Small machine shops and integrators need a gripper for the wrist of a light robot. It is an air-driven gripper with three jaws that move together, so that rings, bushes and turned parts are centred as they are picked up, from inside or outside. The buyer, a maker of automation parts, sells it bare from a catalogue, and customers add their own fingers. Parts held from inside must stay under grip force if the air fails. The work is indoors, without washing down.

It must fit what customers already own:

- **Wrist:** three M5 screws on a 56 mm circle at 30°, 150° and 270°, with 4 mm dowels on the same circle at 15° and 165°.
- **Air:** M5 fittings, or feeds through the wrist on a 55 mm circle at 255° and 285°.
- **Fingers:** two M4 screws 13 mm apart, with 6 mm centring sleeves.
- **Sensing:** round 4 mm magnetic switches.

| Target | Value |
|---|---|
| Volume | 600 a year |
| Works cost | at most €250 |
| Room, jaws open, without fingers | 90 mm circle, 65 mm high |
| Mass | at most 0.6 kg |
| Stroke | 6 mm per jaw |
| Outward grip at 6.3 bar, 20 mm above the top face | 353 N per jaw |
| Inward grip, same conditions | 210 N per jaw |
| Workpiece held in its bore at 6.3 bar | 2.9 kg |
| Outward grip without air | at least 40 N per jaw |
| Jaw speed, opening | 120 mm/s |
| Static load on a jaw | 1,100 N along the gripper's axis; 60 N m pitch, 40 N m roll, 40 N m yaw |
| Supply | 2 to 8 bar, dry or oiled |
| Temperature | 5 to 80 °C |
| Life | 5 million cycles without regreasing |

**Design reasoning**

**What the grip has to do**

A 2.9 kg part weighs 28 N. Three jaws at 353 N, with a friction of 0.1 at the fingers, hold 3 × 353 × 0.1 = 106 N, or 3.7 times the weight. That leaves room for the robot's acceleration. The static moments are harder on the structure than the grip is, so they will decide the guides and the body's alloy.

**One piston for three jaws**

Three radial cylinders could drive the jaws directly. Each would need 353 / 0.63 = 560 mm², a 27 mm bore. They fit the 90 mm circle, but nothing ties them together, so an off-centre part would push one jaw back. A linkage to synchronise them costs extra pieces, and there would be three piston seals.

I use one upright piston and a three-armed wedge. Each arm ends in a sloping T-shaped hook that runs in a T-slot in its jaw. The rising wedge pushes the jaws out and the falling wedge pulls them in.

The ramps lean 32.3° from the axis, so 9.5 mm of piston gives 6 mm of jaw and a force ratio of 1.58. At 45° the ratio is 1 and each jaw gets 376 N before friction, too little. At 20° the piston needs 16.5 mm, and the extra 7 mm of height buys force that nobody asked for.

The bore is 45 mm and the rod 14 mm. At 6.3 bar that gives 1,590 × 0.63 = 1,002 N opening and 905 N closing. With the spring's 166 N added and 40 N lost in the seals, each jaw gets 1,128 × 1.58 / 3 = 595 N before friction. I expect about 68% of it to arrive, or 404 N. A 40 mm bore would leave about 329 N.

**Keeping hold when the air fails**

A self-locking ramp would need less than about 7° at a friction of 0.12. The piston would then travel some 50 mm, which does not fit 65 mm of height with jaws on top. A coil spring under the piston does the job: 2.9 mm wire, four active coils, 5.45 N/mm. It gives 166 N with the jaws open and 219 N closed.

The spring also works against every inward grip, so it must not be stronger than needed. At 2 bar the closing side gives 287 N. Less 219 N of spring and 27 N of seal drag, 41 N remain at the end of the stroke.

**Guides for a finger's leverage**

Rolling guides would lose less force, but they add hardened rails and rolling elements to every jaw. The cost aim decides for plain sliding: hardened steel jaws in hard-anodised T-slots cut straight into the body.

The flanges are 15.92 mm wide in a 16 mm slot. The 1,100 N pull rests on two strips about 1.56 mm wide and 20 mm long, at about 18 MPa. The moments are worse. I estimate 240 MPa in the 4 mm slot walls, close to the yield of 6061 at about 275 MPa, so the body is 7075-T6, at about 500 MPa.

**Hooks with little ramp left**

Jaws and wedge are 16MnCr5, case-hardened 0.25 mm deep and ground where they slide. With the jaws closed, only 3.5 mm of ramp is engaged. At 8 bar each hook then pulls with (1,149 − 219) / 3 / sin 32.3° = 580 N on 13 mm², or 45 MPa, without friction. Hardened faces bear that.

The rod runs in a guide 15.8 mm long, including its seal groove. Its top 3.8 mm consists of three ribs between the wedge's pockets, one opposite each jaw, to take the side force when one finger meets an obstacle.

**A cylinder inside the body**

The piston runs directly in the body, which saves a liner. Its 44.6 mm rim stays 0.2 mm clear of the bore, so only the O-ring touches. The rod's guide hangs down into a well in the piston, and the spring reaches up round that well. Nesting them keeps the height to 56.8 mm.

The guide's lower face stops the piston when open, and the base plate's spigot stops it when closed. Three magnets in the piston work switches in keyhole slots under the jaws. Aluminium lets the field through. The rod's end has a flat, which keeps the magnets facing the slots.

**Air without hoses, if wanted**

Two M5 ports stand 15° to each side of the front. From each, a 2 mm drilling runs down to the base plate, where an M3 plug comes out for direct feed from the wrist. Opening at 120 mm/s moves the piston at 190 mm/s and takes 1,590 × 190 = 302 cm³/s. Through 3.1 mm² that is 96 m/s, and the pressure this costs has to be worked out for the jaws' speed. There is no wiring inside, and the switch leads leave through the grooves.

**Cutting from bar**

At 600 a year I cut the metal pieces from stock. A die-cast body would need a tool, and casting alloys are too weak for the slot walls.

- **Body:** turned, milled and hard-anodised, then polished where seals run.
- **Wedge:** turned and milled, with run-outs for the grinding wheel.
- **Jaws:** milled from flat bar, with undercuts at the flange roots for grinding.
- **Piston and base plate:** turned and milled from 6061-T6. Whether that is enough for the piston's crown and the floor of the plate's spring seat, both 1.5 mm thick, has to be worked out at 8 bar.
- **Cover:** laser-cut from 1.5 mm stainless sheet.
- **Spring:** coiled from wire, with ground ends.

O-rings, screws, pin, plugs, magnets and label are bought. The seals are NBR. The lithium grease suits them, and both it and the magnets bear 80 °C.

**Hooking it together**

The greased jaws go in from outside and wait 3.4 mm beyond their open place. The wedge comes down from above, its rod enters the guide, and the hooks drop into the jaws. The last 5.4 mm draw the jaws in. Piston, screw and spring follow from below. A press holds the base plate against the spring while six M3 screws go in, and the same press is needed for service. The cover and the label go on last.

**Check against the brief**

- **Room:** met. The open jaws' corners lie on an 81.2 mm circle, of 90 mm allowed, and the height is 56.8 mm, of 65 mm.
- **Mass:** met, 0.49 kg of 0.6 kg.
- **Stroke:** met only at nominal sizes. The hooks' 0.1 mm of play costs 0.1 / cos 32.3° = 0.12 mm when the drive reverses, so stops set for 6 mm would miss by that much. The base plate's spigot lets the piston travel 9.69 mm, for which the ramps give 6.12 mm, and 6 mm reach the jaw. Nothing is left for tolerances, so these have to be worked out and the spigot shortened to suit. The jaws would close to within 0.08 mm of a 26 mm cover, so it measures 25.7 mm and leaves 0.23 mm.
- **Outward grip:** missed with poor grease, and to be tested with good. I estimate 404 N open and 388 N closed when greased, but only about 327 N poorly greased and closed.
- **Inward grip:** missed with poor grease, and to be tested with good. I estimate 218 N at its weakest, closed. Poor grease would bring it to about 189 N. The grease is never renewed, so both grips need a steeper ramp, worked out for poor grease. Its angle, the piston's travel, the hooks' length and the spring have to be worked out together. It will use some of the 8.2 mm of height still free, and may take some of the 41 N left at 2 bar.
- **Workpiece:** to be tested, together with the outward grip it depends on.
- **Grip without air:** to be tested. I estimate 50 N open, or 44 N poorly greased. At a friction of 0.1 this does not carry the full 2.9 kg, so such parts need fingers that hook under them.
- **Speed:** to be tested with the steeper ramp, for which the piston must move faster.
- **Static load:** the 1,100 N is met, as it bends each slot wall with 550 × 3.2 / (20 × 4² / 6) = 33 MPa, against about 500 MPa; the moments are to be tested.
- **Supply:** to be tested at 2 bar, where the 41 N left over rests on my estimate of the seals' drag. At 8 bar, air and spring load each base screw with (1,330 + 219) / 6 = 258 N, well under the 1,300 N or so with which 0.8 N m clamps it. Oiled air does NBR no harm, and in dry air the seals run on their grease.
- **Temperature:** met. NBR bears about −30 to 100 °C, lithium grease −20 to 120 °C, and the N42SH magnets up to 150 °C.
- **Life:** to be tested. The spring reaches 829 MPa, 45% of its wire's strength, and every stroke bends the piston's 1.5 mm crown. The crown's fatigue has to be worked out, and the crown thickened if need be.
- **Wrist, air, fingers and switches:** met. Screws, dowels and feeds lie on the circles and at the angles asked for, the M4 threads are 13 mm apart with 6 mm sleeve seats, and the switch slots measure 4.2 mm.
- **Cost:** not costed, which has to be done against the €250 before release. Sliding guides, the bore in the body, stock material and O-rings serve it.

There are four weak spots, and I accept only the last. A part held from outside is released when the air fails, because the spring opens the jaws. The catalogue and the manual have to warn of this and call for a piloted non-return valve, with a hand vent, in the customer's closing line. How long it holds has to be tested. The jaws have no wipers, and gaps of more than 1 mm show at the cover's rim when they are open, so fine swarf can enter. Purge air could keep it out, but the M3 port for it opens 1.25 mm behind the head of the front wrist screw and has to move. The inward grip is much weaker than the outward one, and stays open until the ramp is steeper. Switches slide in from below, so they must be fitted before the gripper is bolted on.

The model that follows still lacks the steeper ramp, the shorter spigot and the moved purge port, which hold up its release.

design.py (build123d, millimetres) builds the pieces and their assembly, and ends with product, the parts list, where each made piece names the folder of its shop programs. Its other words: bodies: what moves as one, the first standing still; joins: how the copies of a body hold; joints: a tree, each at 0 in the pose drawn; stops: copies that meet at the end of a range; couples: gears, screws, belts and cables; springs: their two ends; order: each copy with the way it comes from, and how far; show: about six seconds of the product at work; yearly: how many are made in a year; spec: the ratings, loads, sizes and flows of such a product; aside: pushed off its place meanwhile; drives: what moves each axis; tools: tool points with their payload.

FILE: design.py
"""Three-jaw pneumatic centric gripper, size 64: double-acting, spring-opened, drawn with its jaws open."""
import math

from build123d import *


# ---- Axes. Heights count from the robot face; angles from +x.
JAW_ANGLES = (90, 210, 330)
GAP_ANGLES = tuple((a + 60) % 360 for a in JAW_ANGLES)
FRONT = 270
STROKE = 6.12  # between the stops; the hooks' play takes 0.12 of it when the drive reverses
TRAVEL = 9.69  # of the piston
RAMP = math.degrees(math.atan2(STROKE, TRAVEL))
TOP = 55.8
PAD_TOP = 56.8
PLAY = 0.06  # of the rod; the body's hard coat takes 0.03 of it
GUIDE_PLAY = 0.08  # of a jaw, in width and height; the coat takes 0.03, and jaws are sorted to their slots
CASE = 0.25  # hardened skin of jaws and wedge: a fifth of the hook slot's wall, the thinnest that is hardened
LEAD_IN = 0.3
EDGE = 0.2  # broken edges
POINT = 0.18  # length of a 140 degree drill's point, in diameters
CORE = {2.5: 2.05, 3: 2.5, 4: 3.3, 5: 4.2}  # tap drills
SOCKET_HEAD = 2.24  # of an ISO 10642 screw, in diameters
PITCH = {2.5: 0.45, 3: 0.5, 4: 0.7, 5: 0.8}

# ---- Body, outside
BASE_T = 3
BARREL_D = 64
HEAD_D = 75
SHOULDER_Z, SHOULDER_ANGLE = 33.5, 35
SHOULDER_FOOT_Z = SHOULDER_Z - (HEAD_D - BARREL_D) / 2 / math.tan(math.radians(SHOULDER_ANGLE))
SHOULDER_FOOT_R, HEAD_EDGE_R = 6, 2
LOBE_W, LOBE_BLEND_R, LOBE_CORNER_R = 24, 6.5, 1
TOP_EDGE_R = 5
RUN_OUT = 0.02  # the milled head blends out just clear of the turned faces
WAIST_R = BARREL_D / 2 + RUN_OUT
GROOVE_W, GROOVE_TOP = 9, 33
SWITCH_D, SWITCH_R = 4.2, 26.5  # keyhole slot for a round 4 mm magnetic switch
SCALLOP_W, SCALLOP_BACK, SCALLOP_Z = 9.5, 22.5, 42.5
MOUNT_R, MOUNT_D = 28, 5.2  # robot face: three ISO 4762 M5 on PCD 56
DOWEL_D, DOWEL_DEPTH, DOWEL_ANGLES = 4, 6, (15, 165)  # robot face: 4 H7 for ISO 2338 pins
DOWEL_DRILL, DOWEL_DRILL_DEPTH, DOWEL_CLEAR_D = 3.8, 7, 4.2  # the user's pins pass clear through the base plate
TOP_HOLE_D, TOP_HOLE_R = 6.5, 17.25
TOP_HOLE_DEPTH = 8
BLOCK_M, BLOCK_MID_Z = 2.5, 37  # threads for the optional sensor blocks
BLOCK_SIDE_Y, BLOCK_SIDE_Z, BLOCK_SEAT_D, BLOCK_SEAT_X = 8.2, 39.3, 4, 35.8
BLOCK_THREAD_X = 31  # where those threads end

# ---- Guides
SLOT_W, SLOT_FLOOR = 12, 41.8
GUIDE_W, GUIDE_H = 16, 8.8
GUIDE_START, GUIDE_END_R = 10.5, 6  # the undercut stops short of the cover screws
CHANNEL_W, CHANNEL_FLOOR = 9.5, 39.5
CHANNEL_START = 24  # the channel ends blind, so the jaw's sole shuts swarf out of the wedge's pocket
CHAMBER_D, POCKET_FLOOR, POCKET_END = 15, 37, 18.5  # room for the wedge

# ---- Cylinder and air ways
BORE_D, ROD_D = 45, 14
BOSS_D, BOSS_Z = 21, 25  # the rod's guide hangs into the cylinder; its face is the piston's upper stop
ROD_GUIDE_TOP = 40.8  # between the wedge's pockets the guide runs on as three ribs, one opposite each jaw
DOME_D, ROOF = 44.8, 35.5  # the room round the boss, above the seal's track
MOUTH_D, MOUTH_TOP, MOUTH_LEAD = 46, 9.3, (0.4, 1.2)  # takes the base's spigot; the piston seal passes it, and the cross drilling, untouched
BORE_START = 10.5  # a cone leads the piston seal from the mouth into the bore
ROD_SEAL, ROD_GROOVE_D, ROD_GROOVE_W, ROD_GROOVE_Z = (14, 2), 17.4, 2.6, 28
PORT_M, PORT_Z, PORT_FACE_D, PORT_FACE_R, PORT_SINK_D = 5, 25.7, 9, 30.8, 5.4  # M5 ports for push-in fittings
CLOSE_ANGLE, OPEN_ANGLE = PORT_ANGLES = FRONT - 15, FRONT + 15
PORT_THREAD, PORT_DEPTH = 6.2, 7.4  # a bottoming tap leaves 5 of full thread for a fitting's 4 mm stud
AIR_D, AIR_LEAN, AIR_L = 2, 7, 22  # drillings from the underside lean inward, to meet the ports behind the fittings' studs
FEED_M, FEED_R = 3, 27.5  # hoseless feed from the robot face
FEED_SEAL, FEED_SEAT_D, FEED_SEAT_DEPTH = (3, 1.5), 6, 1.2  # squeezed 20%, seat filled to 83%
CROSS_Z, CROSS_THREAD, CROSS_PLUG_R = 8, 4, 31.7  # takes the opening air under the piston; plugged beneath the label
PURGE_M, PURGE_Z = 3, 45
PURGE_THREAD = 4

# ---- Jaw: x runs outward from the gripper's axis, z up from the slot's floor
NECK_W, JAW_END, PAD_L = 11, 39.8, 20.6
JAW_H = PAD_TOP - SLOT_FLOOR
JAW_STEP_H = 12.8
FINGER_X, FINGER_M = (23, 36), 4  # two ISO 4762 M4 hold each finger
SLEEVE_D, SLEEVE_DEPTH = 6, 2.5  # 6 H7 seats for the 6 f7 centring sleeves
FINGER_THREAD = 8.5  # from the pad
JAW_CHANNEL_H = 4.5
JAW_CHANNEL_START = 27
JAW_NOSE, NOSE_TOP, NOSE_END, NOSE_LEAD = 9.5, 11.3, 13, 0.4  # the lowered nose opens the hook slot upward
FLANGE_EDGE = 0.4  # chamfers that clear the corners of the T-slot
UNDERCUT_H, UNDERCUT_DEPTH = 1, 0.4  # run-out for the grinding wheel at the flanges' roots
UNDERCUT_START, UNDERCUT_END_R = 19, 8
FLANGE_START, FLANGE_TAPER, FLANGE_ROOT_R = 16.5, 30, 6  # the flanges lead into the T-slot on a taper

# ---- Wedge and its hooks: z from the wedge's top
WEDGE_TOP, WEDGE_H, WEDGE_D, WEDGE_FILLET = 54.5, 7.5, 32, 4
HOOK_X, HOOK_W, HOOK_T, LIP_T = 12.5, 8, 3, 2.5  # HOOK_X: the ramp at the wedge's top
WEB_W, LIP_GAP = 3.8, 4.3
HOOK_PLAY, HOOK_SIDE_PLAY, HOOK_GROOVE_W = 0.1, 0.3, 3
HOOK_LEAD, HOOK_LEAD_X = 0.7, 12  # chamfer round each hook's foot, from the groove outward
PARK = 3.4  # with the jaws this far beyond their open place, give or take 0.4, the hooks drop in untouched; the chamfers gather a jaw that stands 1 further in
PARK_LIFT = PARK * TRAVEL / STROKE
RELIEF_D, RELIEF_W = 13.4, 1  # run-out for the grinding wheel
SPIGOT_D, SPIGOT_L, SPIGOT_FLAT, SPIGOT_CORNER_R, ROD_LEAD = 12, 2.5, 5, 2, 1.5
ROD_M, ROD_THREAD = 5, 12
ROD_END = BOSS_Z - ROD_LEAD - SPIGOT_L

# ---- Piston: z from its top. Its well takes the rod's guide, and the spring reaches up round the well
PISTON_TOP = ROOF - 0.5
PISTON_D, PISTON_H, CROWN_T = 44.6, 16.5, 1.5  # the rod carries it clear of the bore, which only its seal touches
RELIEVED_D, RELIEVED_H, RELIEVED_LEAD = 44, 10.7, 1  # air from the closing port passes round this
PISTON_SEAL, PISTON_GROOVE_D, PISTON_GROOVE_W, PISTON_GROOVE_Z = (40, 2.5), 40.6, 3.3, -15
WELL_D, CUP_D, CUP_H, LEAD_SEAT_D = 22, 26, 13, 14.4  # the rod's lead-in cone lies in LEAD_SEAT_D, outside its guide
WELL_DEPTH, SOCKET_DEPTH = PISTON_TOP - BOSS_Z, PISTON_TOP - ROD_END
HUB_D, HUB_H, HUB_HOLE_D, PISTON_SCREW_L = 17, 20, 5.3, 16
HUB_SINK_D = SOCKET_HEAD * ROD_M
CUP_R, WELL_R = 1.5, 0.4  # rounded roots of cup, hub and well, which every stroke bends to and fro
JOINT_SEAL, JOINT_SEAT_D, JOINT_SEAT_DEPTH = (5, 1.5), 8.6, 1.2
MAGNET_D, MAGNET_H, MAGNET_R, MAGNET_POCKET_D, MAGNET_DEPTH = 2, 6, 20, 2.1, 10.5

# ---- Spring and base plate
# 5.45 N/mm: 166 N open, 219 N closed. Corrected shear 630 to 829 MPa, 45% of the wire's strength; closed, it is 4.9 short of solid.
SPRING_D, SPRING_WIRE, SPRING_COILS, SPRING_FREE = 35, 2.9, 4, 62.5
SPRING_SEAT_D, SPRING_FLOOR = 36, 1.5  # the coils swell by 0.5 when pressed
SPRING_SEAT_R = 0.5  # corners of both seats
SPRING_BOSS_D = 27  # inside the spring the base plate stays thick, and bears the pressure with no adapter behind it
SPRING_L = PISTON_TOP - CROWN_T - SPRING_FLOOR
PILOT_D, PILOT_BORE, PILOT_STEP, PILOT_LEAD = 45.9, 40, 4, 0.5
PILOT_TOP = PISTON_TOP - PISTON_H - TRAVEL  # the piston's lower stop
BASE_SEAL, BASE_GROOVE_D, BASE_GROOVE_W, BASE_GROOVE_Z = (43, 1.5), 43.7, 2, 4.4  # squeezed 23%, groove filled to 77%
AIR_SLOT_W, AIR_SLOT_Z = 3, 7.2
BASE_M, BASE_SCREW_L, BASE_SCREW_R, BASE_HOLE_D, BASE_SINK_D, BASE_THREAD = 3, 10, 27.5, 3.4, 6.9, 8
BASE_SCREW_ANGLES = tuple(range(0, 360, 60))
PIN_D, PIN_L, PIN_ANGLE, PIN_SUNK = 3, 12, 45, 0.2  # ISO 2338: clocks the base plate, 3 mm before its spigot enters
PIN_SEAT_D, PIN_HOLE_D, PIN_HOLE_DEPTH, PIN_SINK_D = 2.98, 3.1, 10, 4.1  # pressed into the plate, free in the body

# ---- Cover and label
COVER_D, COVER_SEAT_D, COVER_TOP = 25.7, 26.4, 56.3  # the closed jaws stop 0.23 short of the cover
COVER_T = 1.5
COVER_Z = COVER_TOP - COVER_T
COVER_M, COVER_SCREW_R, COVER_SINK_D, COVER_HEAD_D = 2.5, 9.75, 5, 4.7
COVER_HOLE_D, COVER_SCREW_L, COVER_THREAD = 2.9, 6, 5.5
LABEL_W, LABEL_H, LABEL_Z, LABEL_CORNER_R, LABEL_T = 35, 15.5, 4.5, 2, 0.1

OUT = HEAD_D / 2 + 8  # a radius clear of the body
UP = (Align.CENTER, Align.CENTER, Align.MIN)
DOWN = (Align.CENTER, Align.CENTER, Align.MAX)
FLIP = Rot(180, 0, 0)


def polar(radius, angle):
    return radius * math.cos(math.radians(angle)), radius * math.sin(math.radians(angle))


def around(radius, angles, z=0):
    """Places on a circle, each with its x pointing outward."""
    return [Location((*polar(radius, a), z), a) for a in angles]


def radial(angle, radius, z, side=0):
    """A plane that looks outward at that angle."""
    return Plane(Rot(0, 0, angle) * Location(Plane((radius, side, z), x_dir=(0, 1, 0), z_dir=(1, 0, 0))))


def ramp_plane(z):
    """The hook's outer face in the frame of a jaw along +x, for a wedge whose top is at z: x runs down the ramp, z out of it."""
    sin, cos = math.sin(math.radians(RAMP)), math.cos(math.radians(RAMP))
    return Plane((HOOK_X, 0, z), x_dir=(sin, 0, -cos), z_dir=(cos, 0, sin))


def drill_depth(m, thread):
    """A blind thread is drilled three pitches deeper."""
    return thread + 3 * PITCH[m]


def drill_tip(m, thread):
    return drill_depth(m, thread) + POINT * CORE[m]


def blind_thread(m, thread):
    """The room of a tapped blind hole, from z = 0 downward."""
    deep = drill_depth(m, thread)
    with BuildPart() as hole:
        with BuildSketch(Plane.XZ):
            Polygon((0, 0), (m / 2, 0), (m / 2, -thread), (CORE[m] / 2, -thread), (CORE[m] / 2, -deep), (0, -drill_tip(m, thread)), align=None)
        revolve(axis=Axis.Z)
    return hole.part


def corner_at(sketch, x, y):
    return sketch.vertices().sort_by_distance((x, y, 0))[0]


def lobe_corners(sketch, along):
    """The six corners on the lobes' sides at that distance out."""
    return [corner_at(sketch, *tuple((at * Pos(0, side * LOBE_W / 2)).position)[:2]) for at in around(along, JAW_ANGLES) for side in (1, -1)]


def air_drilling(angle):
    """Where a drilling leaves the underside: z runs up it, toward its port."""
    return around(FEED_R, (angle,), BASE_T)[0] * Rot(0, -AIR_LEAN, 0)


def body_profile():
    """Half section of the round body: radius against height."""
    barrel, head, bore, mouth, rod = BARREL_D / 2, HEAD_D / 2, BORE_D / 2, MOUTH_D / 2, ROD_D / 2
    groove_top = ROD_GROOVE_Z + ROD_GROOVE_W
    with BuildSketch() as profile:
        Polygon((mouth + MOUTH_LEAD[0], BASE_T), (barrel - EDGE, BASE_T), (barrel, BASE_T + EDGE), (barrel, SHOULDER_FOOT_Z), (head, SHOULDER_Z), (head, TOP),
                (COVER_SEAT_D / 2 + EDGE, TOP), (COVER_SEAT_D / 2, TOP - EDGE), (COVER_SEAT_D / 2, COVER_Z), (CHAMBER_D / 2, COVER_Z), (CHAMBER_D / 2, SLOT_FLOOR),
                (rod, ROD_GUIDE_TOP), (rod, groove_top), (ROD_GROOVE_D / 2, groove_top), (ROD_GROOVE_D / 2, ROD_GROOVE_Z), (rod, ROD_GROOVE_Z), (rod, BOSS_Z),
                (BOSS_D / 2, BOSS_Z), (BOSS_D / 2, ROOF), (DOME_D / 2, ROOF), (DOME_D / 2, BOSS_Z), (bore, BOSS_Z),
                (bore, BORE_START), (mouth, MOUTH_TOP), (mouth, BASE_T + MOUTH_LEAD[1]), align=None)
        fillet(corner_at(profile, barrel, SHOULDER_FOOT_Z), SHOULDER_FOOT_R)
        fillet([corner_at(profile, head, SHOULDER_Z), corner_at(profile, head, TOP)], HEAD_EDGE_R)
    return profile.sketch


def lobed_outline():
    """The head from above, its three lobes running out past their turned ends."""
    root = math.sqrt(WAIST_R ** 2 - (LOBE_W / 2) ** 2)
    with BuildSketch() as plan:
        Circle(WAIST_R)
        with Locations(around(OUT / 2, JAW_ANGLES)):
            Rectangle(OUT, LOBE_W)
        fillet(lobe_corners(plan, root), LOBE_BLEND_R)
    return plan.sketch


def lobe_tips():
    """What the rounding takes off the six corners at the lobes' ends."""
    y, reach = LOBE_W / 2 - LOBE_CORNER_R, 2 * LOBE_CORNER_R
    angle = math.degrees(math.asin(y / (HEAD_D / 2 - LOBE_CORNER_R)))
    with BuildSketch() as tip:
        Polygon((0, 0), polar(reach, angle), (reach, reach), (0, reach), align=None)
        Circle(LOBE_CORNER_R + RUN_OUT, mode=Mode.SUBTRACT)
    with BuildSketch() as pair:
        with Locations(polar(HEAD_D / 2 - LOBE_CORNER_R, angle)):
            add(tip.sketch)
        mirror(about=Plane.XZ)
    with BuildSketch() as tips:
        with Locations(around(0, JAW_ANGLES)):
            add(pair.sketch)
    return tips.sketch


def switch_grooves():
    """The three grooves that run through barrel and base plate, each with its keyhole slot."""
    with BuildSketch() as grooves:
        with Locations(around(BARREL_D / 2, JAW_ANGLES)):
            SlotCenterPoint((GROOVE_W / 2, 0), (0, 0), GROOVE_W)
        with Locations(around(SWITCH_R, JAW_ANGLES)):
            Circle(SWITCH_D / 2)
    return grooves.sketch


def make_body():
    with BuildPart() as lobes:
        extrude(lobed_outline(), TOP)
        rim = lobes.edges().group_by(Axis.Z)[-1]
        fillet([e for e in rim if math.hypot(e.center().X, e.center().Y) < OUT - 1], TOP_EDGE_R)
    with BuildPart() as body:
        revolve(Plane.XZ.rotated((0, 0, JAW_ANGLES[0])) * body_profile(), Axis.Z)
        add(lobes.part, mode=Mode.INTERSECT)
        extrude(lobe_tips(), PAD_TOP, dir=(0, 0, 1), mode=Mode.SUBTRACT)

        # T-slots, with the channel and the wedge's pocket under each
        with BuildSketch(Plane.XY.offset(SLOT_FLOOR)):
            with Locations(around(OUT / 2, JAW_ANGLES)):
                Rectangle(OUT, SLOT_W)
        extrude(amount=TOP, mode=Mode.SUBTRACT)
        with BuildSketch(Plane.XY.offset(SLOT_FLOOR)):
            with Locations(around(GUIDE_START - GUIDE_END_R + OUT / 2, JAW_ANGLES)):
                RectangleRounded(OUT, GUIDE_W, GUIDE_END_R)
        extrude(amount=GUIDE_H, mode=Mode.SUBTRACT)
        with BuildSketch(Plane.XY.offset(CHANNEL_FLOOR)):
            with Locations(around(CHANNEL_START + OUT / 2, JAW_ANGLES)):
                SlotOverall(OUT, CHANNEL_W)
        extrude(amount=TOP, mode=Mode.SUBTRACT)
        with BuildSketch(Plane.XY.offset(POCKET_FLOOR)):
            with Locations(around((POCKET_END - CHANNEL_W / 2) / 2, JAW_ANGLES)):
                SlotCenterToCenter(POCKET_END - CHANNEL_W / 2, CHANNEL_W)
        extrude(amount=TOP, mode=Mode.SUBTRACT)

        # Bolt scallops and the holes in the top
        with BuildSketch(Plane.XY.offset(SCALLOP_Z)):
            with Locations(around(SCALLOP_BACK + SCALLOP_W, GAP_ANGLES)):
                SlotOverall(2 * SCALLOP_W, SCALLOP_W)
        extrude(amount=TOP, mode=Mode.SUBTRACT)
        with Locations(around(MOUNT_R, GAP_ANGLES, SCALLOP_Z)):
            Hole(MOUNT_D / 2, SCALLOP_Z)
        with Locations(around(TOP_HOLE_R, GAP_ANGLES, TOP)):
            CounterSinkHole(TOP_HOLE_D / 2, TOP_HOLE_D / 2 + EDGE, TOP_HOLE_DEPTH, 90)
        with Locations(around(COVER_SCREW_R, GAP_ANGLES, COVER_Z)):
            add(blind_thread(COVER_M, COVER_THREAD), mode=Mode.SUBTRACT)

        # Underside: switch grooves, base screws, dowel and pin holes, and the air drillings with their seals' seats
        extrude(switch_grooves(), GROOVE_TOP, mode=Mode.SUBTRACT)
        with Locations([at * FLIP for at in around(BASE_SCREW_R, BASE_SCREW_ANGLES, BASE_T)]):
            add(blind_thread(BASE_M, BASE_THREAD), mode=Mode.SUBTRACT)
        with Locations([at * FLIP for at in around(MOUNT_R, DOWEL_ANGLES, BASE_T)]):
            Hole(DOWEL_D / 2, DOWEL_DEPTH)
            Hole(DOWEL_DRILL / 2, DOWEL_DRILL_DEPTH)
        with Locations(Pos(*polar(MOUNT_R, PIN_ANGLE), BASE_T) * FLIP):
            CounterSinkHole(PIN_HOLE_D / 2, PIN_SINK_D / 2, PIN_HOLE_DEPTH, 90)
        with Locations([at * FLIP for at in around(FEED_R, PORT_ANGLES, BASE_T)]):
            Hole(FEED_SEAT_D / 2, FEED_SEAT_DEPTH)
        with Locations([air_drilling(a) for a in PORT_ANGLES]):
            Cylinder(AIR_D / 2, AIR_L, align=UP, mode=Mode.SUBTRACT)

        # Ports: the closing one breaks into the cylinder above the piston seal, the opening one's drilling is crossed below it
        with Locations([radial(a, PORT_FACE_R, PORT_Z) for a in PORT_ANGLES]):
            Cylinder(PORT_FACE_D / 2, PORT_FACE_D, align=UP, mode=Mode.SUBTRACT)
            CounterSinkHole(PORT_M / 2, PORT_SINK_D / 2, PORT_THREAD, 90)
            Hole(CORE[PORT_M] / 2, PORT_DEPTH)
        with Locations(radial(CLOSE_ANGLE, PORT_FACE_R, PORT_Z)):
            Hole(AIR_D / 2, PORT_FACE_R - BORE_D / 2 + 1)
        with Locations(radial(OPEN_ANGLE, BARREL_D / 2, CROSS_Z)):
            Hole(FEED_M / 2, CROSS_THREAD)
            Hole(CORE[FEED_M] / 2, (BARREL_D - BORE_D) / 2 + 1)
        with Locations(radial(FRONT, SCALLOP_BACK, PURGE_Z)):
            Hole(PURGE_M / 2, PURGE_THREAD)
            Cylinder(CORE[PURGE_M] / 2, SCALLOP_BACK - SLOT_W / 2, align=DOWN, mode=Mode.SUBTRACT)

        # Lobe ends
        with Locations([radial(a, HEAD_D / 2, BLOCK_MID_Z) for a in JAW_ANGLES]):
            add(blind_thread(BLOCK_M, HEAD_D / 2 - BLOCK_THREAD_X), mode=Mode.SUBTRACT)
        with Locations([radial(a, BLOCK_SEAT_X, BLOCK_SIDE_Z, s * BLOCK_SIDE_Y) for a in JAW_ANGLES for s in (1, -1)]):
            Cylinder(BLOCK_SEAT_D / 2, BLOCK_SEAT_D, align=UP, mode=Mode.SUBTRACT)
            add(blind_thread(BLOCK_M, BLOCK_SEAT_X - BLOCK_THREAD_X), mode=Mode.SUBTRACT)
    return body.part


def jaw_outline(stock=0.0):
    """The jaw from above; stock is what grinding takes off each flange."""
    neck, flange, taper = NECK_W / 2, (GUIDE_W - GUIDE_PLAY) / 2, math.tan(math.radians(FLANGE_TAPER))
    root = FLANGE_START - (flange - neck) / taper
    half = [(JAW_END, flange + stock), (FLANGE_START + stock / taper, flange + stock), (root, neck), (JAW_NOSE, neck)]
    with BuildSketch() as plan:
        Polygon(*half, *[(x, -y) for x, y in reversed(half)], align=None)
        fillet([corner_at(plan, root, side * neck) for side in (1, -1)], FLANGE_ROOT_R)
    return plan.sketch


def make_jaw():
    ramp = ramp_plane(WEDGE_TOP - SLOT_FLOOR)
    sole, flange, flange_top = GUIDE_PLAY / 2, (GUIDE_W - GUIDE_PLAY) / 2, GUIDE_H - GUIDE_PLAY / 2
    with BuildPart() as jaw:
        extrude(Plane.XY.offset(sole) * jaw_outline(), GUIDE_H - GUIDE_PLAY)
        with BuildSketch(Plane.XZ):
            Polygon((JAW_NOSE, sole), (JAW_END, sole), (JAW_END, JAW_H), (JAW_END - PAD_L, JAW_H), (JAW_END - PAD_L, JAW_STEP_H),
                    (NOSE_END + NOSE_LEAD, JAW_STEP_H), (NOSE_END, JAW_STEP_H - NOSE_LEAD), (NOSE_END, NOSE_TOP), (JAW_NOSE, NOSE_TOP), align=None)
        extrude(amount=NECK_W / 2, both=True)
        chamfer(jaw.edges().group_by(Axis.Z)[-1], EDGE)
        chamfer(jaw.edges().group_by(Axis.Z)[0], LEAD_IN)
        with BuildSketch():
            with Locations((JAW_CHANNEL_START + PAD_L / 2, 0)):
                SlotOverall(PAD_L, CHANNEL_W)
        extrude(amount=JAW_CHANNEL_H, mode=Mode.SUBTRACT)

        # The flanges' upper edges are chamfered, and their roots undercut
        with BuildSketch(Plane.YZ):
            with Locations([(side * flange, flange_top) for side in (1, -1)]):
                RegularPolygon(FLANGE_EDGE, 4)
        extrude(amount=JAW_END, mode=Mode.SUBTRACT)
        with BuildSketch(Plane.XY.offset(flange_top)):
            with Locations([(JAW_END, side * (NECK_W / 2 - UNDERCUT_DEPTH + UNDERCUT_END_R)) for side in (1, -1)]):
                SlotCenterToCenter(2 * (JAW_END - UNDERCUT_START), 2 * UNDERCUT_END_R)
        extrude(amount=UNDERCUT_H, mode=Mode.SUBTRACT)

        # The sloping T-slot, open at both ends
        with Locations(ramp):
            Box(3 * JAW_H, HOOK_W + HOOK_SIDE_PLAY, HOOK_T, align=DOWN, mode=Mode.SUBTRACT)
            Box(3 * JAW_H, LIP_GAP, JAW_H, align=DOWN, mode=Mode.SUBTRACT)
        with Locations(ramp.offset(-HOOK_T - LIP_T)):
            Box(3 * JAW_H, 2 * GUIDE_W, JAW_H, align=DOWN, mode=Mode.SUBTRACT)

        # Finger holes: the inner one blind, the outer one through to the channel
        with Locations((FINGER_X[0], 0, JAW_H)):
            add(blind_thread(FINGER_M, FINGER_THREAD), mode=Mode.SUBTRACT)
        with Locations((FINGER_X[1], 0, JAW_H)):
            Hole(FINGER_M / 2, JAW_H)
        with Locations([(x, 0, JAW_H) for x in FINGER_X]):
            CounterSinkHole(SLEEVE_D / 2, SLEEVE_D / 2 + EDGE, SLEEVE_DEPTH, 90)
    return jaw.part


def flatted_circle(play=0.0):
    """The rod's spigot and the piston's socket: a circle with one flat that clocks the magnets."""
    with BuildSketch() as outline:
        Circle((SPIGOT_D - play) / 2)
        with Locations((SPIGOT_FLAT - play / 2, 0)):
            Rectangle(SPIGOT_D, SPIGOT_D, align=(Align.MIN, Align.CENTER), mode=Mode.SUBTRACT)
        fillet([v for v in outline.vertices() if v.X > 0], SPIGOT_CORNER_R)
    return outline.sketch


def wedge_outline():
    """The wedge's three arms from above."""
    with BuildSketch() as plan:
        with Locations(around(WEDGE_D / 2, JAW_ANGLES)):
            Rectangle(WEDGE_D, HOOK_W)
        fillet([v for v in plan.vertices() if math.hypot(v.X, v.Y) < HOOK_W], WEDGE_FILLET)
    return plan.sketch


def make_wedge():
    rod, spigot, tip = (ROD_D - PLAY) / 2, (SPIGOT_D - PLAY) / 2, WEDGE_D / 2
    lead, end = BOSS_Z - WEDGE_TOP, ROD_END - WEDGE_TOP
    with BuildPart() as wedge:
        extrude(wedge_outline(), -WEDGE_H, dir=(0, 0, 1))
        with BuildSketch(Plane.XZ):
            Polygon((0, 0), (0, -WEDGE_H), (tip - HOOK_LEAD, -WEDGE_H), (tip, HOOK_LEAD - WEDGE_H), (tip, 0), align=None)
        revolve(axis=Axis.Z, mode=Mode.INTERSECT)
        for angle in JAW_ANGLES:
            ramp = Rot(0, 0, angle) * Location(ramp_plane(0))
            with Locations(ramp * Pos(0, 0, -HOOK_PLAY / 2)):
                Box(4 * WEDGE_H, 2 * HOOK_W, WEDGE_H, align=UP, mode=Mode.SUBTRACT)
            with Locations([ramp * Pos(0, s * (WEB_W + HOOK_W / 2) / 2, HOOK_PLAY / 2 - HOOK_T) for s in (1, -1)]):
                Box(4 * WEDGE_H, HOOK_W / 2, HOOK_GROOVE_W, align=DOWN, mode=Mode.SUBTRACT)
            with BuildSketch([radial(angle, HOOK_LEAD_X, -WEDGE_H, s * HOOK_W / 2) for s in (1, -1)]):
                RegularPolygon(HOOK_LEAD, 4)
            extrude(amount=tip, mode=Mode.SUBTRACT)
        with BuildSketch(Plane.XZ):
            Polygon((0, -WEDGE_H), (RELIEF_D / 2, -WEDGE_H), (RELIEF_D / 2, -WEDGE_H - RELIEF_W), (rod, -WEDGE_H - RELIEF_W),
                    (rod, lead), (spigot, lead - ROD_LEAD), (spigot, end + LEAD_IN), (spigot - LEAD_IN, end), (0, end), align=None)
        revolve(axis=Axis.Z)
        with BuildSketch(Plane.XY.offset(end)):
            Rectangle(ROD_D, ROD_D)
            add(flatted_circle(PLAY), mode=Mode.SUBTRACT)
        extrude(amount=SPIGOT_L, mode=Mode.SUBTRACT)
        with Locations(Pos(0, 0, end) * FLIP):
            add(blind_thread(ROD_M, ROD_THREAD), mode=Mode.SUBTRACT)
    return wedge.part


def make_piston():
    rim, well, seat, groove_top = PISTON_D / 2, WELL_D / 2, SPRING_SEAT_D / 2, PISTON_GROOVE_Z + PISTON_GROOVE_W
    socket_top = SPIGOT_L - SOCKET_DEPTH
    with BuildPart() as piston:
        with BuildSketch(Plane.XZ) as section:
            Polygon((0, socket_top), (LEAD_SEAT_D / 2, socket_top), (LEAD_SEAT_D / 2, -WELL_DEPTH), (well, -WELL_DEPTH), (well, -LEAD_IN), (well + LEAD_IN, 0),
                    (RELIEVED_D / 2 - LEAD_IN, 0), (RELIEVED_D / 2, -LEAD_IN), (RELIEVED_D / 2, RELIEVED_LEAD - RELIEVED_H), (rim, -RELIEVED_H),
                    (rim, groove_top), (PISTON_GROOVE_D / 2, groove_top), (PISTON_GROOVE_D / 2, PISTON_GROOVE_Z), (rim, PISTON_GROOVE_Z),
                    (rim, LEAD_IN - PISTON_H), (rim - LEAD_IN, -PISTON_H), (seat + LEAD_IN, -PISTON_H), (seat, LEAD_IN - PISTON_H),
                    (seat, -CROWN_T), (CUP_D / 2, -CROWN_T), (CUP_D / 2, -CUP_H), (HUB_D / 2, -CUP_H), (HUB_D / 2, -HUB_H), (0, -HUB_H), align=None)
            fillet([corner_at(section, CUP_D / 2, -CROWN_T), corner_at(section, HUB_D / 2, -CUP_H)], CUP_R)
            fillet(corner_at(section, seat, -CROWN_T), SPRING_SEAT_R)
            fillet(corner_at(section, well, -WELL_DEPTH), WELL_R)
        revolve(axis=Axis.Z)
        extrude(Plane.XY.offset(socket_top) * flatted_circle(), -SPIGOT_L, dir=(0, 0, 1), mode=Mode.SUBTRACT)
        chamfer(piston.faces().filter_by(Plane.XY).sort_by_distance((SPIGOT_D / 2, 0, socket_top))[0].inner_wires()[0].edges(), LEAD_IN)
        Hole(JOINT_SEAT_D / 2, SOCKET_DEPTH + JOINT_SEAT_DEPTH)
        with Locations(Pos(0, 0, -HUB_H) * FLIP):
            CounterSinkHole(HUB_HOLE_D / 2, HUB_SINK_D / 2, HUB_H, 90)
        with Locations(around(MAGNET_R, JAW_ANGLES)):
            CounterSinkHole(MAGNET_POCKET_D / 2, MAGNET_POCKET_D / 2 + LEAD_IN, MAGNET_DEPTH, 90)
    return piston.part


def make_base():
    rim, pilot, groove_top = BARREL_D / 2, PILOT_D / 2, BASE_GROOVE_Z + BASE_GROOVE_W
    with BuildPart() as base:
        with BuildSketch(Plane.XZ) as section:
            Polygon((0, 0), (rim, 0), (rim, BASE_T - EDGE), (rim - EDGE, BASE_T), (pilot, BASE_T),
                    (pilot, BASE_GROOVE_Z), (BASE_GROOVE_D / 2, BASE_GROOVE_Z), (BASE_GROOVE_D / 2, groove_top), (pilot, groove_top),
                    (pilot, PILOT_TOP - PILOT_LEAD), (pilot - PILOT_LEAD, PILOT_TOP),
                    (PILOT_BORE / 2, PILOT_TOP), (PILOT_BORE / 2, PILOT_STEP), (SPRING_SEAT_D / 2 + LEAD_IN, PILOT_STEP), (SPRING_SEAT_D / 2, PILOT_STEP - LEAD_IN),
                    (SPRING_SEAT_D / 2, SPRING_FLOOR), (SPRING_BOSS_D / 2, SPRING_FLOOR), (SPRING_BOSS_D / 2, PILOT_STEP), (0, PILOT_STEP), align=None)
            fillet([corner_at(section, d / 2, SPRING_FLOOR) for d in (SPRING_SEAT_D, SPRING_BOSS_D)], SPRING_SEAT_R)
        revolve(axis=Axis.Z)
        extrude(switch_grooves(), BASE_T, mode=Mode.SUBTRACT)
        with BuildSketch(Plane.XY.offset(AIR_SLOT_Z)):  # lets the opening air under the piston at its lower stop
            with Locations(around((pilot + PILOT_BORE / 2) / 2, (OPEN_ANGLE,))):
                Rectangle(2 * AIR_SLOT_W, AIR_SLOT_W)
        extrude(amount=PILOT_TOP, mode=Mode.SUBTRACT)
        for radius, angles, d in ((MOUNT_R, GAP_ANGLES, MOUNT_D), (MOUNT_R, DOWEL_ANGLES, DOWEL_CLEAR_D), (FEED_R, PORT_ANGLES, FEED_M)):
            with Locations(around(radius, angles, BASE_T)):
                Cylinder(d / 2, BASE_T, align=DOWN, mode=Mode.SUBTRACT)
        with Locations([at * FLIP for at in around(BASE_SCREW_R, BASE_SCREW_ANGLES)]):
            CounterSinkHole(BASE_HOLE_D / 2, BASE_SINK_D / 2, BASE_T, 90)
        with Locations((*polar(MOUNT_R, PIN_ANGLE), BASE_T)):
            CounterSinkHole(PIN_SEAT_D / 2, PIN_D / 2 + LEAD_IN, BASE_T, 90)
    return base.part


def make_cover():
    with BuildPart() as cover:
        Cylinder(COVER_D / 2, COVER_T, align=UP)
        with Locations(around(COVER_SCREW_R, GAP_ANGLES, COVER_T)):
            CounterSinkHole(COVER_HOLE_D / 2, COVER_SINK_D / 2, COVER_T, 90)
    return cover.part


def make_spring():
    with BuildPart() as spring:
        Cylinder(SPRING_D / 2, SPRING_L, align=UP)
        Cylinder(SPRING_D / 2 - SPRING_WIRE, SPRING_L, align=UP, mode=Mode.SUBTRACT)
    return spring.part


def make_label():
    """Blank white film on the front of the barrel."""
    chord = BARREL_D * math.sin(LABEL_W / BARREL_D)
    with BuildPart() as label:
        Cylinder(BARREL_D / 2 + LABEL_T, LABEL_H, align=UP)
        Cylinder(BARREL_D / 2, LABEL_H, align=UP, mode=Mode.SUBTRACT)
        with BuildSketch(radial(FRONT, 0, LABEL_H / 2)):
            RectangleRounded(chord, LABEL_H, LABEL_CORNER_R)
        extrude(amount=OUT, mode=Mode.INTERSECT)
    return label.part


def make_socket_countersunk(m, length):
    """ISO 10642."""
    head, key = SOCKET_HEAD * m, {3: 2, 5: 3}[m]
    with BuildPart() as screw:
        with BuildSketch(Plane.XZ):
            Polygon((0, 0), (head / 2, 0), (m / 2, (m - head) / 2), (m / 2, 0.1 * m - length), (0.4 * m, -length), (0, -length), align=None)
        revolve(axis=Axis.Z)
        with BuildSketch():
            RegularPolygon(key / 2, 6, major_radius=False)
        extrude(amount=-0.4 * m, mode=Mode.SUBTRACT)
    return screw.part


def make_cover_screw():
    """ISO 7046 countersunk screw with a cross recess; z = 0 is the cover's face."""
    rim = (COVER_SINK_D - COVER_HEAD_D) / 2
    with BuildPart() as screw:
        with BuildSketch(Plane.XZ):
            Polygon((0, 0), (COVER_HEAD_D / 2, 0), (COVER_HEAD_D / 2, -rim), (COVER_M / 2, (COVER_M - COVER_SINK_D) / 2),
                    (COVER_M / 2, -COVER_SCREW_L), (0, -COVER_SCREW_L), align=None)
        revolve(axis=Axis.Z)
        for plane in (Plane.XZ, Plane.YZ):
            with BuildSketch(plane):
                Polygon((-1.45, 0), (-0.4, -1.5), (0.4, -1.5), (1.45, 0), align=None)
            extrude(amount=0.3, both=True, mode=Mode.SUBTRACT)
    return screw.part


def make_feed_plug():
    """ISO 4026 set screw, as long as the base plate is thick."""
    with BuildPart() as plug:
        Cylinder(FEED_M / 2, BASE_T, align=DOWN)
        chamfer(plug.edges().sort_by(Axis.Z)[0], 0.36)
        with BuildSketch():
            RegularPolygon(0.75, 6, major_radius=False)
        extrude(amount=-1.2, mode=Mode.SUBTRACT)
    return plug.part


def make_o_ring(bore, cord):
    with BuildPart() as ring:
        Torus((bore + cord) / 2, cord / 2)
    return ring.part


def make_pin():
    """ISO 2338."""
    with BuildPart() as pin:
        Cylinder(PIN_D / 2, PIN_L, align=UP)
        chamfer(pin.edges().filter_by(GeomType.CIRCLE), LEAD_IN)
    return pin.part


def make_magnet():
    with BuildPart() as magnet:
        Cylinder(MAGNET_D / 2, MAGNET_H, align=UP)
        chamfer(magnet.edges().filter_by(GeomType.CIRCLE), 0.15)
    return magnet.part


if __name__ == "__main__":
    jaw, magnet, plug, cover_screw = make_jaw(), make_magnet(), make_feed_plug(), make_cover_screw()
    base_screw = make_socket_countersunk(BASE_M, BASE_SCREW_L)
    feed_seal = make_o_ring(*FEED_SEAL)
    assembly = Compound(children=[
        Location() * make_body(),  # Body-1
        *[at * jaw for at in around(0, JAW_ANGLES, SLOT_FLOOR)],  # Jaw
        Pos(0, 0, WEDGE_TOP) * make_wedge(),  # Wedge-1
        Pos(0, 0, ROD_GROOVE_Z + ROD_GROOVE_W / 2) * make_o_ring(*ROD_SEAL),  # Rod seal-1
        Pos(0, 0, PISTON_TOP) * make_piston(),  # Piston-1
        Pos(0, 0, PISTON_TOP + PISTON_GROOVE_Z + PISTON_GROOVE_W / 2) * make_o_ring(*PISTON_SEAL),  # Piston seal-1
        Pos(0, 0, ROD_END - JOINT_SEAT_DEPTH / 2) * make_o_ring(*JOINT_SEAL),  # Joint seal-1
        *[at * magnet for at in around(MAGNET_R, JAW_ANGLES, PISTON_TOP - MAGNET_DEPTH)],  # Magnet
        Pos(0, 0, PISTON_TOP - HUB_H) * FLIP * make_socket_countersunk(ROD_M, PISTON_SCREW_L),  # Piston screw-1
        Pos(0, 0, SPRING_FLOOR) * make_spring(),  # Opening spring-1
        Location() * make_base(),  # Base plate-1
        Pos(0, 0, BASE_GROOVE_Z + BASE_GROOVE_W / 2) * make_o_ring(*BASE_SEAL),  # Base gasket-1
        Pos(*polar(MOUNT_R, PIN_ANGLE), PIN_SUNK) * make_pin(),  # Base pin-1
        *[at * feed_seal for at in around(FEED_R, PORT_ANGLES, BASE_T + FEED_SEAT_DEPTH / 2)],  # Feed seal
        *[at * FLIP * base_screw for at in around(BASE_SCREW_R, BASE_SCREW_ANGLES, (BASE_SINK_D - SOCKET_HEAD * BASE_M) / 2)],  # Base screw
        *[at * FLIP * plug for at in around(FEED_R, PORT_ANGLES)],  # Feed plug
        Location(radial(OPEN_ANGLE, CROSS_PLUG_R, CROSS_Z)) * plug,  # Drilling plug-1
        Pos(0, 0, COVER_Z) * make_cover(),  # Cover-1
        *[Pos(at.position) * Rot(0, 0, 35) * cover_screw for at in around(COVER_SCREW_R, GAP_ANGLES, COVER_TOP)],  # Cover screw
        Pos(0, 0, LABEL_Z) * make_label(),  # Label-1
    ])

# Force at each jaw, from open to closed, greased (friction 0.12) and, in brackets, poorly greased (0.17). The seals take 40 N of the piston's force, 27 N at low pressure.
# Opening, the rated grip in a bore, with 6.3 bar and the spring: 404 to 388 N (353 to 327). The spring alone: 50 to 63 N (44 to 53).
# Closing, with 6.3 bar on the annulus and against the spring, as on any spring-opened gripper: 253 to 218 N (220 to 189).
# At 2 bar, 287 N overcome the spring's 219 N and the seals: the jaws make their whole stroke, but the payload is for a grip in a bore at 6.3 bar.
# Grease for life, lithium soap, fit for NBR and 80 C: on bore, rod, seals, hooks and guides, with a store in the wedge's pockets. The air may be dry.
JAWS = [(f"jaw {i}", f"Jaw-{i}", [*polar(1, a), 0]) for i, a in enumerate(JAW_ANGLES, 1)]
PAD_MID, GUIDE_Z, GRIP_Z = JAW_END - PAD_L / 2, SLOT_FLOOR + GUIDE_H / 2, TOP + 20  # forces are rated at GRIP_Z
GRIP_N, CLOSING_N, LEVER = 353, 210, 100
MAGNETS = [f"Magnet-{i}" for i in (1, 2, 3)]
product = {
    "name": "Three-jaw pneumatic centric gripper, size 64, spring-opened",
    "yearly": 600,
    "pieces": {
        "Body": {"folder": "body", "material": "aluminium 7075-T6", "finish": "#b0ab96 hard anodised aluminium"},  # the guides' walls see 240 MPa under the rated moments
        "Jaw": {"folder": "jaw", "material": "case-hardening steel 16MnCr5", "finish": "blackened steel"},
        "Wedge": {"folder": "wedge", "material": "case-hardening steel 16MnCr5", "finish": "blackened steel"},
        "Piston": {"folder": "piston", "material": "aluminium 6061-T6", "finish": "#b0ab96 hard anodised aluminium"},
        "Base plate": {"folder": "base_plate", "material": "aluminium 6061-T6", "finish": "#e0dfd9 anodised aluminium"},
        "Cover": {"folder": "cover", "material": "stainless steel 304", "finish": "stainless steel"},
        "Opening spring": {"folder": "opening_spring", "material": "spring steel", "finish": "blackened steel"},  # EN 10270-1 DH wire, 1,860 MPa
        "Rod seal": {"bought": "ORING {}x{}".format(*ROD_SEAL), "material": "rubber NBR"},
        "Piston seal": {"bought": "ORING {}x{}".format(*PISTON_SEAL), "material": "rubber NBR"},
        "Joint seal": {"bought": "ORING {}x{}".format(*JOINT_SEAL), "material": "rubber NBR"},
        "Base gasket": {"bought": "ORING {}x{}".format(*BASE_SEAL), "material": "rubber NBR"},
        "Feed seal": {"bought": "ORING {}x{}".format(*FEED_SEAL), "material": "rubber NBR"},
        "Base pin": {"bought": f"ISO2338 {PIN_D}x{PIN_L}"},
        "Magnet": {"bought": f"MAGNET {MAGNET_D}x{MAGNET_H}"},  # neodymium N42SH, which bears the rated 80 C; all three the same pole up
        "Piston screw": {"bought": f"ISO10642 M{ROD_M}x{PISTON_SCREW_L}"},  # 3 N m, with thread locker
        "Base screw": {"bought": f"ISO10642 M{BASE_M}x{BASE_SCREW_L}"},  # 0.8 N m, with thread locker
        "Feed plug": {"bought": f"ISO4026 M{FEED_M}x{BASE_T}"},  # set with sealant; taken out for hoseless feed from the robot face
        "Drilling plug": {"bought": f"ISO4026 M{FEED_M}x{BASE_T}"},  # set for good, with sealant
        "Cover screw": {"bought": f"cross-recessed countersunk screw ISO 7046 M{COVER_M} x {COVER_SCREW_L}, A2", "material": "stainless steel 304", "finish": "#ecece8 stainless steel", "grams": 0.3,
                        "threads": [{"male": True, "d": COVER_M, "pitch": PITCH[COVER_M], "from": [0, 0, -COVER_T], "to": [0, 0, -COVER_SCREW_L]}]},  # 0.4 N m, with thread locker
        "Label": {"bought": f"self-adhesive polyester label {LABEL_W} x {LABEL_H}", "material": "PET", "finish": "white plastic", "grams": 0.1},
    },
    "bodies": {
        "housing": ["Body-1"],
        "piston": ["Piston-1", "Wedge-1", "Piston seal-1", "Joint seal-1", "Piston screw-1", *MAGNETS],
        **{name: [copy] for name, copy, _ in JAWS},
    },
    "joins": [*[[magnet, "Piston-1", "glue"] for magnet in MAGNETS], ["Base pin-1", "Base plate-1", "press"], ["Label-1", "Body-1", "glue"]],
    "joints": [
        {"name": "piston", "type": "slide", "on": "housing", "moves": "piston", "at": [0, 0, ROD_GROOVE_Z], "axis": [0, 0, 1], "range": [-TRAVEL, 0]},
        *[{"name": name, "type": "slide", "on": "housing", "moves": name, "at": [way[0] * FINGER_X[0], way[1] * FINGER_X[0], GUIDE_Z], "axis": way, "range": [-STROKE, 0]} for name, _, way in JAWS],
    ],
    "couples": [{"follows": name, "drive": "piston", "ratio": STROKE / TRAVEL, "between": [copy, "Wedge-1"]} for name, copy, _ in JAWS],
    "stops": [{"joint": "piston", "at": 0, "between": ["Piston-1", "Body-1"]}, {"joint": "piston", "at": -TRAVEL, "between": ["Piston-1", "Base plate-1"]}],
    "springs": [{"copy": "Opening spring-1", "from": ["housing", [0, 0, SPRING_FLOOR]], "to": ["piston", [0, 0, PISTON_TOP - CROWN_T]]}],
    # Supply: air at 2 to 8 bar from an outside 5/2 valve, 29 cm3 a cycle. There are no electrics inside; the magnets work the user's switches.
    "drives": [{"joint": "piston", "by": ["Body-1", "Piston-1"], "rated": 1000, "peak": 1270, "speed": 190}],  # opening, at 6.3 and at 8 bar; closing gives 905 and 1,150 N
    "tools": [{"on": "Jaw-1", "at": [0, PAD_MID, GRIP_Z], "payload_kg": 2.9}],
    "order": [
        {"put": ["Body-1"]},
        {"put": ["Drilling plug-1"], "from": [*polar(1, OPEN_ANGLE), 0], "travel": 6},
        {"put": ["Rod seal-1"], "from": [0, 0, -1], "travel": 30},  # greased, as are its guide and the bore
        *[{"put": [copy], "from": way, "travel": 32} for _, copy, way in JAWS],  # greased
        # The jaws wait PARK out. The rod enters its guide first, then the greased hooks drop into their slots, PARK_LIFT short of home.
        # The rest is the gripper's own closing move: wedge and body come together, and the hooks draw the jaws in.
        {"put": ["Wedge-1"], "from": [0, 0, 1], "travel": 35,
         "aside": {"Body-1": [0, 0, -PARK_LIFT], "Drilling plug-1": [0, 0, -PARK_LIFT], "Rod seal-1": [0, 0, -PARK_LIFT],
                   **{copy: [PARK * way[0], PARK * way[1], -PARK_LIFT] for _, copy, way in JAWS}}},
        {"group": "piston", "steps": [
            {"put": ["Piston-1"]},
            {"put": MAGNETS, "from": [0, 0, 1], "travel": 14},
            {"put": ["Joint seal-1"], "from": [0, 0, 1], "travel": 18},
            {"put": ["Piston seal-1"], "from": [0, 0, 1], "travel": 17}]},  # greased
        {"put": ["@piston"], "from": [0, 0, -1], "travel": 35},
        {"put": ["Piston screw-1"], "from": [0, 0, -1], "travel": 32},
        {"put": ["Opening spring-1"], "from": [0, 0, -1], "travel": 34},
        {"put": ["Feed seal-1", "Feed seal-2"], "from": [0, 0, -1], "travel": 5},
        {"group": "base", "steps": [
            {"put": ["Base plate-1"]},
            {"put": ["Base pin-1"], "from": [0, 0, 1], "travel": 10},
            {"put": ["Base gasket-1"], "from": [0, 0, 1], "travel": 10}]},  # greased
        {"put": ["@base"], "from": [0, 0, -1], "travel": 32},  # a press holds it against the spring while its screws go in or come out
        {"put": [f"Base screw-{i}" for i in range(1, 7)], "from": [0, 0, -1], "travel": 12},
        {"put": ["Feed plug-1", "Feed plug-2"], "from": [0, 0, -1], "travel": 5},
        {"put": ["Cover-1"], "from": [0, 0, 1], "travel": 6},
        {"put": [f"Cover screw-{i}" for i in (1, 2, 3)], "from": [0, 0, 1], "travel": 9},
        {"put": ["Label-1"], "from": [0, -1, 0], "travel": 10},
    ],
    "show": [
        {"move": {"piston": -TRAVEL}, "seconds": 1.5}, {"move": {"piston": 0}, "seconds": 0.75},
        {"move": {"piston": -TRAVEL}, "seconds": 1.5}, {"move": {"piston": 0}, "seconds": 0.75},
        {"move": {"piston": -TRAVEL}, "seconds": 1}, {"move": {"piston": 0}, "seconds": 0.5},
    ],
    "spec": {
        "grams": 490,
        "size": [None, None, PAD_TOP],
        "mates": [["Body-1", f"M{PORT_M}"], ["Jaw-1", f"M{FINGER_M}"], ["Base plate-1", f"PCD {2 * MOUNT_R}"]],
        "work": [{"drive": "piston", "by": "fluid", "out": "jaw 1", "travel": STROKE, "newtons": len(JAWS) * GRIP_N, "rated": 1000},
                 {"drive": "piston", "by": "fluid", "out": "jaw 1", "travel": STROKE, "newtons": len(JAWS) * CLOSING_N, "rated": 905}],
        "loads": [{"in": "Body-1", "bar": 8}, {"on": "Jaw-1", "newtons": 1100, "way": [0, 0, 1], "at": [0, PAD_MID, PAD_TOP]},
                  *[{"on": copy, "newtons": GRIP_N, "way": [-way[0], -way[1], 0], "at": [way[0] * PAD_MID, way[1] * PAD_MID, GRIP_Z]} for _, copy, way in JAWS],
                  # A jaw's static moments, 60 N m of pitch and 40 of roll and of yaw, each as a force on a lever
                  {"on": "Jaw-1", "newtons": 60_000 / LEVER, "way": [0, 0, 1], "at": [0, PAD_MID + LEVER, GUIDE_Z]},
                  {"on": "Jaw-1", "newtons": 40_000 / LEVER, "way": [1, 0, 0], "at": [0, PAD_MID, GUIDE_Z + LEVER]},
                  {"on": "Jaw-1", "newtons": 40_000 / LEVER, "way": [1, 0, 0], "at": [0, PAD_MID + LEVER, GUIDE_Z]}],
        "flows": [{"of": "air", "bar": 8, "in": [*polar(PORT_FACE_R - 1, CLOSE_ANGLE), PORT_Z], "out": [*polar(MAGNET_R - 4, FRONT), (ROOF + PISTON_TOP) / 2], "bore": 1.5},
                  {"of": "air", "bar": 8, "in": [*polar(PORT_FACE_R - 1, OPEN_ANGLE), PORT_Z], "out": [0, 0, PILOT_TOP], "bore": 1.5}],
    },
}
